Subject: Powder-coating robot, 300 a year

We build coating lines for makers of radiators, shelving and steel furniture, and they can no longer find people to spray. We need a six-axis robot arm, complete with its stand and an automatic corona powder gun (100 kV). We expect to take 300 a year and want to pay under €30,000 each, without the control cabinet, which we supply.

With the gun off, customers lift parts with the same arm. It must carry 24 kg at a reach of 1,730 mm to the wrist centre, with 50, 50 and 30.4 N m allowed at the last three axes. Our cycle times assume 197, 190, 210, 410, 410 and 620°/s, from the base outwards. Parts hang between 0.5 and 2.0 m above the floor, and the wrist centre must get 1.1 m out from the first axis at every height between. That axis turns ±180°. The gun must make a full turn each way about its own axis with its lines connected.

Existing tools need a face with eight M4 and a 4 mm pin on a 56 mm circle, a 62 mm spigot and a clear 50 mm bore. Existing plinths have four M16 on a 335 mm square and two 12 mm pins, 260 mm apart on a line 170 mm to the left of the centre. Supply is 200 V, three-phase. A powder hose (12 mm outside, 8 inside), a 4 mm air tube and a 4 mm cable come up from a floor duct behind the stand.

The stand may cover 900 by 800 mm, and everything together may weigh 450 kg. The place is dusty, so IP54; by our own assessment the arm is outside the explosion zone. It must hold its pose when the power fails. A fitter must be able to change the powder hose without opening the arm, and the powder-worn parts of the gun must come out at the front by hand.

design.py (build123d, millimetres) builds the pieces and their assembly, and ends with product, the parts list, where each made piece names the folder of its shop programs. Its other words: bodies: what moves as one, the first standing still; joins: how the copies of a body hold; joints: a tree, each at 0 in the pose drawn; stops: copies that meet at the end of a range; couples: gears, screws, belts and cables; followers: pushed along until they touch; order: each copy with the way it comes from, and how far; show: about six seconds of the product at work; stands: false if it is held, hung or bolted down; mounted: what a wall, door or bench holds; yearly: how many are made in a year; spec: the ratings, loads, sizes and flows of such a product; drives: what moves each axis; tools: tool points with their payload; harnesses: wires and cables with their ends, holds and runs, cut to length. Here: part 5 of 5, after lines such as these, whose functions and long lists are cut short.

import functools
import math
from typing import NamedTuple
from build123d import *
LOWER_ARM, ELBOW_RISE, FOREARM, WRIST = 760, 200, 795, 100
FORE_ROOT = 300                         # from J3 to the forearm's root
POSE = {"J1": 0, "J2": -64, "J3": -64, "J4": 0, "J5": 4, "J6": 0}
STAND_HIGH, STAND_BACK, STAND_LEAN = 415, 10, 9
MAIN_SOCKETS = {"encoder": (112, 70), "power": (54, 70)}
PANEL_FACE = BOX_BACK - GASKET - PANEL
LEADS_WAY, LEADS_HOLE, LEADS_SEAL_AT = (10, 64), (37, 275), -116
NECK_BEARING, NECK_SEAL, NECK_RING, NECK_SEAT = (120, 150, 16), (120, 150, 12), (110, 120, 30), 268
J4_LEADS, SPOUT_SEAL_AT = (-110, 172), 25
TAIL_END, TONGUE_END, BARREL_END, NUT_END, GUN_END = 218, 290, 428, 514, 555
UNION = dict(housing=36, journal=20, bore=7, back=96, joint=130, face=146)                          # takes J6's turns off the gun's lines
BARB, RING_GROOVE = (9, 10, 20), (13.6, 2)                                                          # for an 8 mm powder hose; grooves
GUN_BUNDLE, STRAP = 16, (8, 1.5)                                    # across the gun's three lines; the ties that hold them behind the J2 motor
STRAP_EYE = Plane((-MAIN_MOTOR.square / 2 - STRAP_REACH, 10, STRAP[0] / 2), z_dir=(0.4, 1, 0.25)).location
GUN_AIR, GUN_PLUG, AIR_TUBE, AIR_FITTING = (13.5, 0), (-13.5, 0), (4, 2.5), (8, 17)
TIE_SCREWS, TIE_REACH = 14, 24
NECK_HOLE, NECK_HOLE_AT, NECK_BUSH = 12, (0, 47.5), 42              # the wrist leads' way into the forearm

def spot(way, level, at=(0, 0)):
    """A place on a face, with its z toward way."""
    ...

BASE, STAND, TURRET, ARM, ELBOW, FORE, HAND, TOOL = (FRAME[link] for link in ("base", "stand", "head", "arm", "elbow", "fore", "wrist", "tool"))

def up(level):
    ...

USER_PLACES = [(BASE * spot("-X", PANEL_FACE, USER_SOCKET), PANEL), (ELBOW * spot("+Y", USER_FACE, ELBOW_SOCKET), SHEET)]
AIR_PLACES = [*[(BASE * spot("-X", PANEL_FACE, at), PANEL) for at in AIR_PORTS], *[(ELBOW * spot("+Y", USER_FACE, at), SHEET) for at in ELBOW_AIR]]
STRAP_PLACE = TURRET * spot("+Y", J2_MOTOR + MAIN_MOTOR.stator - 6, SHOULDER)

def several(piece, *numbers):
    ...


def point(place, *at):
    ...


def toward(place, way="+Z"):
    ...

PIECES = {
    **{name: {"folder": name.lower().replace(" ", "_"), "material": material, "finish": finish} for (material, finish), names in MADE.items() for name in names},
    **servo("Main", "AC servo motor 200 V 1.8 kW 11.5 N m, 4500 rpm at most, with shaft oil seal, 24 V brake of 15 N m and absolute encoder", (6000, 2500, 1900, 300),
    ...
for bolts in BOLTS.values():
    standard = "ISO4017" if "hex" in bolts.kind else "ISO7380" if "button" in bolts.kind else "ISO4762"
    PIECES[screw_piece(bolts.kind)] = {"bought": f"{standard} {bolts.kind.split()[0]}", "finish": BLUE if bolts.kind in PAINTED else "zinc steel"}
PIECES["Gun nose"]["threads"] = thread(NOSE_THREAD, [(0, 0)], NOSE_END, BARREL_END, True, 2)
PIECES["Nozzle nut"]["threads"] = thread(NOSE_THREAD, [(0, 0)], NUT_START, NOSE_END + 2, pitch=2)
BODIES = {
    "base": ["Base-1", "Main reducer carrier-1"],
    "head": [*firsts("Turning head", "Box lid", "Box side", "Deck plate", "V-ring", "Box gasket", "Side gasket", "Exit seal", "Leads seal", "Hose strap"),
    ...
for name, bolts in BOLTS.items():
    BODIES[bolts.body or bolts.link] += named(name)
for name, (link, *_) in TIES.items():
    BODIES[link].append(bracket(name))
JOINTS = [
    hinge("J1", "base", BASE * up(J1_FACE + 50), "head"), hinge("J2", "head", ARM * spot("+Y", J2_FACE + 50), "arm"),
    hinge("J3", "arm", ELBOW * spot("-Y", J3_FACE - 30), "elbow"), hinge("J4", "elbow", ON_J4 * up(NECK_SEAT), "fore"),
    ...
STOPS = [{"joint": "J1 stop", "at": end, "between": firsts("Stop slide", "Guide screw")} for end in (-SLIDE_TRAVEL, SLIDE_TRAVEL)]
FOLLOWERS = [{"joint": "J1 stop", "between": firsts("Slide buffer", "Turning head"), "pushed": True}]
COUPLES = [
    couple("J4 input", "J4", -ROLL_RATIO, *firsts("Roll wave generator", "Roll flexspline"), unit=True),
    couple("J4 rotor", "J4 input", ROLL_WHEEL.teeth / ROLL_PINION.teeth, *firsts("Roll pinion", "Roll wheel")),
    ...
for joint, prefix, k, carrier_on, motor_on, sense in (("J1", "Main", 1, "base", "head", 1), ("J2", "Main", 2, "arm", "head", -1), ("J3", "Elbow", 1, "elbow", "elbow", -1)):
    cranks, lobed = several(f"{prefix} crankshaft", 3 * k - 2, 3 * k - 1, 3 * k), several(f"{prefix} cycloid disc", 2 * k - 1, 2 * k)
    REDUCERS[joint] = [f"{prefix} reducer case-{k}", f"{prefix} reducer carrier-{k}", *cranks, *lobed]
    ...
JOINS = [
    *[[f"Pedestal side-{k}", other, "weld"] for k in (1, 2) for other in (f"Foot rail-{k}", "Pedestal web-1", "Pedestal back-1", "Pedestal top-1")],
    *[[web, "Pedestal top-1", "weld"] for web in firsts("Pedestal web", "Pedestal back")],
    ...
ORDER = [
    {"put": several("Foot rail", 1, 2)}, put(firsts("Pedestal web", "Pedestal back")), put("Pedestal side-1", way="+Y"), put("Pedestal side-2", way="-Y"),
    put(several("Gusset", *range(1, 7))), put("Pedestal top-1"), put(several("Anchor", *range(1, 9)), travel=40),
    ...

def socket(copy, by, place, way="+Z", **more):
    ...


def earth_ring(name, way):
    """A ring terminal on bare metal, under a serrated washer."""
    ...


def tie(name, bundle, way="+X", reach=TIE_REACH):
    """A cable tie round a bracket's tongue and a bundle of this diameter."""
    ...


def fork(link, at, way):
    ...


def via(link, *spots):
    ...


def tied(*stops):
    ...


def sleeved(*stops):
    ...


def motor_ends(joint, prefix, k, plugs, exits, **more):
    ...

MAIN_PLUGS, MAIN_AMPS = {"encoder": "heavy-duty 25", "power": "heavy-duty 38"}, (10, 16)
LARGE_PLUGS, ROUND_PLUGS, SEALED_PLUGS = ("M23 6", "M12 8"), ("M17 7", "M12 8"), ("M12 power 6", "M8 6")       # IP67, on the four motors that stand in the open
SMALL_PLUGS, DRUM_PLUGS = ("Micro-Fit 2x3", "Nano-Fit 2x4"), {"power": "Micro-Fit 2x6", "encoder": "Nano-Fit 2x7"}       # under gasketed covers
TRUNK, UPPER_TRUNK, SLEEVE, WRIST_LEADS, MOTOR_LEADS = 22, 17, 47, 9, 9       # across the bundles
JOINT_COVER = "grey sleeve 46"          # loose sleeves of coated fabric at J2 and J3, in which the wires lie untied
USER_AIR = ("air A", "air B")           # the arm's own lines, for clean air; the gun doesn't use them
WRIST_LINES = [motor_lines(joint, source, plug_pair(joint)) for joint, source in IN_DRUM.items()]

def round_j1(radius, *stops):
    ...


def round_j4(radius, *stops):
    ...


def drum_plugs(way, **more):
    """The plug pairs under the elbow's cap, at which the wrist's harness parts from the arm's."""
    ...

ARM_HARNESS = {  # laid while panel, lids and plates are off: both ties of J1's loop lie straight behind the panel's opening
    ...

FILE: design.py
    "ends": {
        **{name: socket("Connector panel-1", MAIN_PLUGS[name], BASE * spot("+X", PANEL_FACE + 14, at), drawn=f"{name.capitalize()} socket-1", amps=amps)
           for (name, at), amps in zip(MAIN_SOCKETS.items(), MAIN_AMPS)},
        **{f"user {side}": socket(plate, "M23 17", USER_PLACES[k][0] * up(-14), "-Z", drawn=f"User socket-{k + 1}")
           for k, (side, plate) in enumerate((("in", "Connector panel-1"), ("out", "User plate-1")))},
        **{f"{name} {side}": socket(f"Air port-{k + 1}", "fitting", AIR_PLACES[k][0] * up(-16), "-Z")
           for first, side in ((0, "in"), (2, "out")) for k, name in enumerate(USER_AIR, first)},
        "battery": {"board": "Battery board-1", "ref": "J1"},
        "earth": earth_ring("earth", "+Y"), "base earth": earth_ring("base earth", (0.3, -1, 0)),
        **motor_ends("J1", "Main", 1, LARGE_PLUGS, ("+Z", "-Y")), **motor_ends("J2", "Main", 2, LARGE_PLUGS, ("-Y", "-Y")),
        **motor_ends("J3", "Elbow", 1, ROUND_PLUGS, ("+Z", "-Y")), **motor_ends("J4", "Wrist", 1, SEALED_PLUGS, ("+Z", (0, -0.8, 0.6)), fitted_in_place=True),
        **{name: end | {"mates": f"Wrist.{name}"} for name, end in drum_plugs("-Z").items()}},
    "holds": {
        "fan": fork(BASE, (-192, 0, 50), (1, 0.1, -0.2)), "base": tie("base", TRUNK), "under head": tie("under head", TRUNK),
        "riser": fork(TURRET, (-128, -112, 222), (0.4, -0.9, 0.15)), "well": fork(TURRET, (-86, 44, 298), (0.2, 0.3, 0.9)), "deck": tie("deck", MOTOR_LEADS),
        "box": tie("box", UPPER_TRUNK), "box exit": tie("box exit", SLEEVE, (1, -0.2, 0.15)), "arm low": tie("arm low", SLEEVE, (-1, -0.12, -0.12)),
        "arm high": tie("arm high", SLEEVE), "spout": tie("spout", SLEEVE, (-1, 0, -0.2)),
        "drum fork": fork(ELBOW, (196, -132, 166), (0.55, 0.8, 0.2)),
        "neck": fork(ELBOW, (205, -28, 112), (-0.6, 0.1, -0.8)), "hub": fork(ELBOW, (-88, -22, -2), (-0.3, 0.7, 0.6)), "J4 fork": fork(ELBOW, (128, -114, 160), (-0.6, -0.4, -0.7))},
    "runs": [
        *[tied(end, length, "fan") for end, length in (("power", 175), ("encoder", 210), ("user in", 145), ("air A in", 162), ("air B in", 235),
                                                         ("battery", 215), ("earth", 180), ("base earth", 150))], ["fan", 76, "base"],
        {"via": ["base", 795, *round_j1(150, (140, 41), (110, 41), (80, 43), (48, 66), (38, 97), (48, 128), (80, 151), (115, 153), (150, 153)), "under head"], "cover": "braid"},
        tied("under head", 160, *round_j1(153, (203, 182)), "riser", 97, "box", 209, *via(TURRET, (30, -214, 222)), "box exit"),
        tied("riser", 250, *via(TURRET, (-160, -60, 240), (-160, 10, 258), (-125, *LEADS_HOLE), (-105, *LEADS_HOLE)), "well"),
        sleeved("well", 135, *via(TURRET, (-60, 95, 318)), "deck"),
        sleeved("well", 100, "J1 power"), sleeved("well", 185, *via(TURRET, (-105, 10, 380)), "J1 encoder"), sleeved("deck", 182, "J2 power"), sleeved("deck", 220, "J2 encoder"),
        {"via": ["box exit", 606, *via(TURRET, (120, -235, 370), (160, -255, 440), (160, -260, 525), (100, -255, 575), (15, -250, 590), (-75, -235, 595)), "arm low"],
         "cover": JOINT_COVER},
        tied("arm low", 150, "arm high"),
        {"via": ["arm high", 498, *via(ARM, (-45, -225, 545), (-65, -230, 610), (-58, -220, 678), (-12, -200, 728), (55, -185, 738), (120, -170, 710)), "spout"],
         "cover": JOINT_COVER},
        ["spout", 69, "drum fork", 135, *via(ELBOW, (222, -70, 152)), "neck"], ["neck", 120, "user out"], ["neck", 76, "air A out"], ["neck", 170, "air B out"],
        tied("neck", 428, *via(ELBOW, (116, -32, 40), (80, -33, -10), (49, -33, -57), (0, -33, -76), (-54, -33, -54)), "hub"),
        sleeved("hub", 104, *via(ELBOW, (-92, 18, 0), (-92, 38, 0)), "J3 power"), sleeved("hub", 195, *via(ELBOW, (-92, 18, 46), (-92, 40, 46), (-91, 70, 55)), "J3 encoder"),
        sleeved("drum fork", 185, *via(ELBOW, (216, -108, 180), (218, -108, 206), (196, -118, 212), (176, -114, 186), (158, *J4_LEADS)), "J4 fork"),
        sleeved("J4 fork", 55, "J4 power"), sleeved("J4 fork", 64, "J4 encoder"),
        *[["drum fork", 110, *via(ELBOW, (245, -116, 158)), f"wrist {use}"] for use in DRUM_PLUGS]]}
WRIST_HARNESS = {  # its crimped contacts go through the neck and round J4's tube from the forearm, and get their housings in the drum
    "name": "Wrist", "after": "Neck bush-1", "wires": [wire for wires, _ in WRIST_LINES for wire in wires], "cables": [cable for _, cable in WRIST_LINES],
    "ends": {**drum_plugs("+Z", fitted_in_place=True), **motor_ends("J5", "Wrist", 2, SMALL_PLUGS, ("", "")), **motor_ends("J6", "Wrist", 3, SMALL_PLUGS, ("", ""))},
    "holds": {"plugs": fork(ELBOW, (248, -118, 246), (-0.8, 0.2, 0.55)), "drum": tie("drum", WRIST_LEADS),
              "bush": {"by": "Neck bush-1", **fork(FORE, (NECK_SEAT - FORE_ROOT + 7, *NECK_HOLE_AT), "+X")},
              "root": fork(FORE, (18, *NECK_HOLE_AT), "+X"), "J5 fork": fork(FORE, (214, -42, 42), (1, 0.1, 0.3))},
    "runs": [*[[f"wrist {use}", 58, "plugs"] for use in DRUM_PLUGS], ["plugs", 92, "drum"],
             ["drum", 570, *round_j4(50, *[(270 + 45 * k, 198 + 3 * k) for k in range(12)]), "bush"], ["bush", 43.5, "root"],
             ["root", 70, "J6 power"], ["root", 74, "J6 encoder"],
             tied("root", 216, *via(FORE, (60, -42, 39), (140, -44, 38)), "J5 fork"), ["J5 fork", 80, "J5 power"], ["J5 fork", 85, "J5 encoder"]]}
GUN_LINES = {  # the line, where it ends on the rotary union, and how; the thin ones lie beside the hose, so that J5 doesn't stretch them
    "air": ({"kind": "grey PU hose 4x2.5", "d": 4}, (UNION["back"] - AIR_FITTING[1], *GUN_AIR), "fitting"),
    "powder": ({"kind": "grey antistatic powder hose 12x8", "d": 12}, (UNION["back"] - BARB[2], 0, 1), "fitting"),
    "cable": ({"kind": "grey 3x0.14 screened robot cable", "d": 4, "amps": 0.5}, (UNION["back"], *GUN_PLUG), "M5 3")}
SUPPLY_END = BASE * Pos(-425, 65, 16 - STAND_HIGH) * Rot(0, 0, 128) * Rot(0, -20, 0)     # where they enter the floor duct
GUN_HARNESS = {  # unbroken from the powder injector to the wrist: tied along the arm's inner side, and trailing from the head to the floor
    "name": "Gun", "after": "Flange pin-1",
    "ends": {**{name: socket("Union housing-1", by, HAND * Pos(*at), "-X") for name, (_, at, by) in GUN_LINES.items()},
             **{f"{name} feed": {"by": "open", "at": point(SUPPLY_END, 0, 14 * k, 0), "out": toward(SUPPLY_END, "+X"), "fitted_in_place": True} for k, name in enumerate(GUN_LINES, -1)}},
    "holds": {"wrist": fork(HAND, (34, 0, 0), (-1, -0.15, 0.04)), "hoses": tie("hoses", GUN_BUNDLE + 5, (1, 0, -0.25), TIE_REACH + 4),
              "arm hoses": tie("arm hoses", GUN_BUNDLE), "head hoses": tie("head hoses", GUN_BUNDLE, (1, 0, 0.1)),
              "shoulder": {"by": "Hose strap-1", **fork(STRAP_PLACE * STRAP_EYE, (0, 0, 0), "+Z")}, "floor": fork(SUPPLY_END, (80, 0, 0), "-X")},
    "runs": [["air", 48, "wrist"], ["cable", 42.5, "wrist"], ["powder", 42.3, "wrist"],
             tied("wrist", 1032, *via(BASE, (190, -15, 1005), (130, -50, 925), (75, -75, 835), (15, -70, 740), (-70, -35, 665), (-185, 5, 645),
                                      (-305, 15, 675), (-405, 20, 715)), "hoses"),
             tied("hoses", 644, *via(ARM, (-165, -15, 745), (-215, -85, 725), (-205, -140, 655), (-145, -150, 585), (-80, -145, 520), (-35, -145, 440)), "arm hoses"),
             tied("arm hoses", 770, *via(TURRET, (-165, -130, 530), (-190, -70, 460), (-225, 15, 450), (-230, 95, 500), (-175, 125, 565), (-85, 105, 590), (0, 85, 570)), "shoulder"),
             tied("shoulder", 350, *via(TURRET, (85, 100, 430), (90, 110, 365), (45, 120, 315), (-25, 135, 300)), "head hoses"),
             tied("head hoses", 1400, *via(BASE, (-235, 250, 275), (-355, 355, 205), (-465, 450, 110), (-560, 515, -20), (-630, 510, -180),
                                           (-640, 415, -320), (-570, 265, -360)), "floor"),
             *[["floor", 83 - 2 * (name == "powder"), f"{name} feed"] for name in GUN_LINES]],
    "cables": [{**line, "from": f"{name} feed", "to": name} for name, (line, *_) in GUN_LINES.items()]}
FLOOR_WAY = [(-520, 20, 45), (-605, -65, -45), (-630, -100, -160), (-625, -105, -280), (-645, -70, -370), (-730, 10, -395)]     # they arch down behind the pedestal
FLOOR_CABLES = [{
    "name": f"{name.capitalize()} cable",
    "ends": {"plug": socket(f"{name.capitalize()} socket-1", MAIN_PLUGS[name], BASE * spot("-X", PANEL_FACE - 22, at), row=toward(BASE), amps=MAIN_AMPS[k]),
             "cabinet": {"by": "open", "at": point(BASE, -820, 80 + y, 20 - STAND_HIGH), "out": toward(BASE, (0.8, -0.6, 0))}},
    "runs": [["plug", long, *via(BASE * Pos(0, y), *FLOOR_WAY), "cabinet"]],
    "cables": [{"kind": kind, "d": d, "from": "plug", "to": "cabinet", "amps": amps}]}
    for k, ((name, at), y, long, kind, d, amps) in enumerate(zip(
        MAIN_SOCKETS.items(), (32, 0), (880, 870), ("black screened encoder cable", "black motor cable"), (16, 24), (1, 13.8)))]
EARTH_LEAD = {  # bonds the pedestal to the booth
    "name": "Earth lead",
    "ends": {"bolt": earth_ring("stand earth", "-X"), "booth": {"by": "open", "at": point(BASE, -520, 182, 8 - STAND_HIGH), "out": toward(BASE, "+X")}},
    "runs": [["bolt", 560, *via(BASE, (-290, 182, -40), (-380, 182, -340)), "booth"]],
    "wires": [["PE", "bolt.1", "booth.1", "6 mm2 green-yellow"]]}
HARNESSES = [ARM_HARNESS, WRIST_HARNESS, GUN_HARNESS, *FLOOR_CABLES, EARTH_LEAD]
product = {
    "name": "Six-axis hollow-wrist powder-coating robot, 24 kg",
    "yearly": 300,
    "pieces": PIECES, "bodies": BODIES, "joins": JOINS, "joints": JOINTS, "couples": COUPLES, "stops": STOPS, "followers": FOLLOWERS,
    "order": ORDER, "harnesses": HARNESSES,
    # Motor torque x ratio x efficiency (0.85 at J1 and J2, 0.8 at J3, 0.65 and 0.6 at J4 and J5); J6, and the peaks of J3 and J5, are what the gearing bears.
    # With 24 kg at full stretch J2 needs 1040 N m. At J6's 31 N m the mitres carry 0.95 N m and the belt pulls 27 N.
    "drives": [
        {"joint": "J1", "by": ["Main stator-1", "Main rotor-1"], "rated": 1115, "peak": 2260, "speed": 197, "brake": True},
        {"joint": "J2", "by": ["Main stator-2", "Main rotor-2"], "rated": 1115, "peak": 2260, "speed": 190, "brake": True},
        {"joint": "J3", "by": ["Elbow stator-1", "Elbow rotor-1"], "rated": 410, "peak": 1020, "speed": 210, "brake": True},
        {"joint": "J4", "by": ["Wrist stator-1", "Wrist rotor-1"], "rated": 72, "peak": 210, "speed": 410, "brake": True},
        {"joint": "J5", "by": ["Wrist stator-2", "Wrist rotor-2"], "rated": 60, "peak": 135, "speed": 410, "brake": True},
        {"joint": "J6", "by": ["Wrist stator-3", "Wrist rotor-3"], "rated": 31, "peak": 70, "speed": 620, "brake": True, "with": "J5"}],
    "tools": [{"on": "Tool flange-1", "at": point(TOOL, WRIST, 0, 0), "payload_kg": 24}],
    "show": [
        {"move": {"J1": -40, "J2": 70, "J3": 60, "J4": 45, "J5": 35}, "seconds": 1.4},
        {"move": {"J1": 40, "J4": -45}, "seconds": 1},
        {"move": {"J2": 95, "J3": 45, "J5": 70, "J6": 90}, "seconds": 0.6},
        {"move": {"J1": -40, "J4": 45}, "seconds": 1},
        {"move": {"J2": 131, "J3": 85, "J5": 55}, "seconds": 0.6},
        {"move": {"J1": 40, "J4": -45}, "seconds": 1},
        {"move": dict.fromkeys(POSE, 0), "seconds": 1.4}],
    "stands": False, "mounted": [*several("Foot rail", 1, 2), *several("Anchor", *range(1, 9))],
    "spec": {"grams": 268000 + 126000 + 1000,
             "volts": 200, "watts": 2000, "ip": 54, "mates": [["Base-1", "holes 335"], ["Tool flange-1", "PCD 56"]],
             "flows": [{"of": "air", "bar": 1, "in": point(HAND * Pos(3, 0, 0), *GUN_LINES[name][1]), "out": point(TOOL, GUN_END - 3, 0, 0), "bore": bore}
                       for name, bore in (("powder", 3.5), ("air", 1.5))],    # powder with its air, and the rinsing air
             "loads": [{"joint": "J4", "newton_metres": 50}, {"joint": "J5", "newton_metres": 50}, {"joint": "J6", "newton_metres": 30.4}]},
}
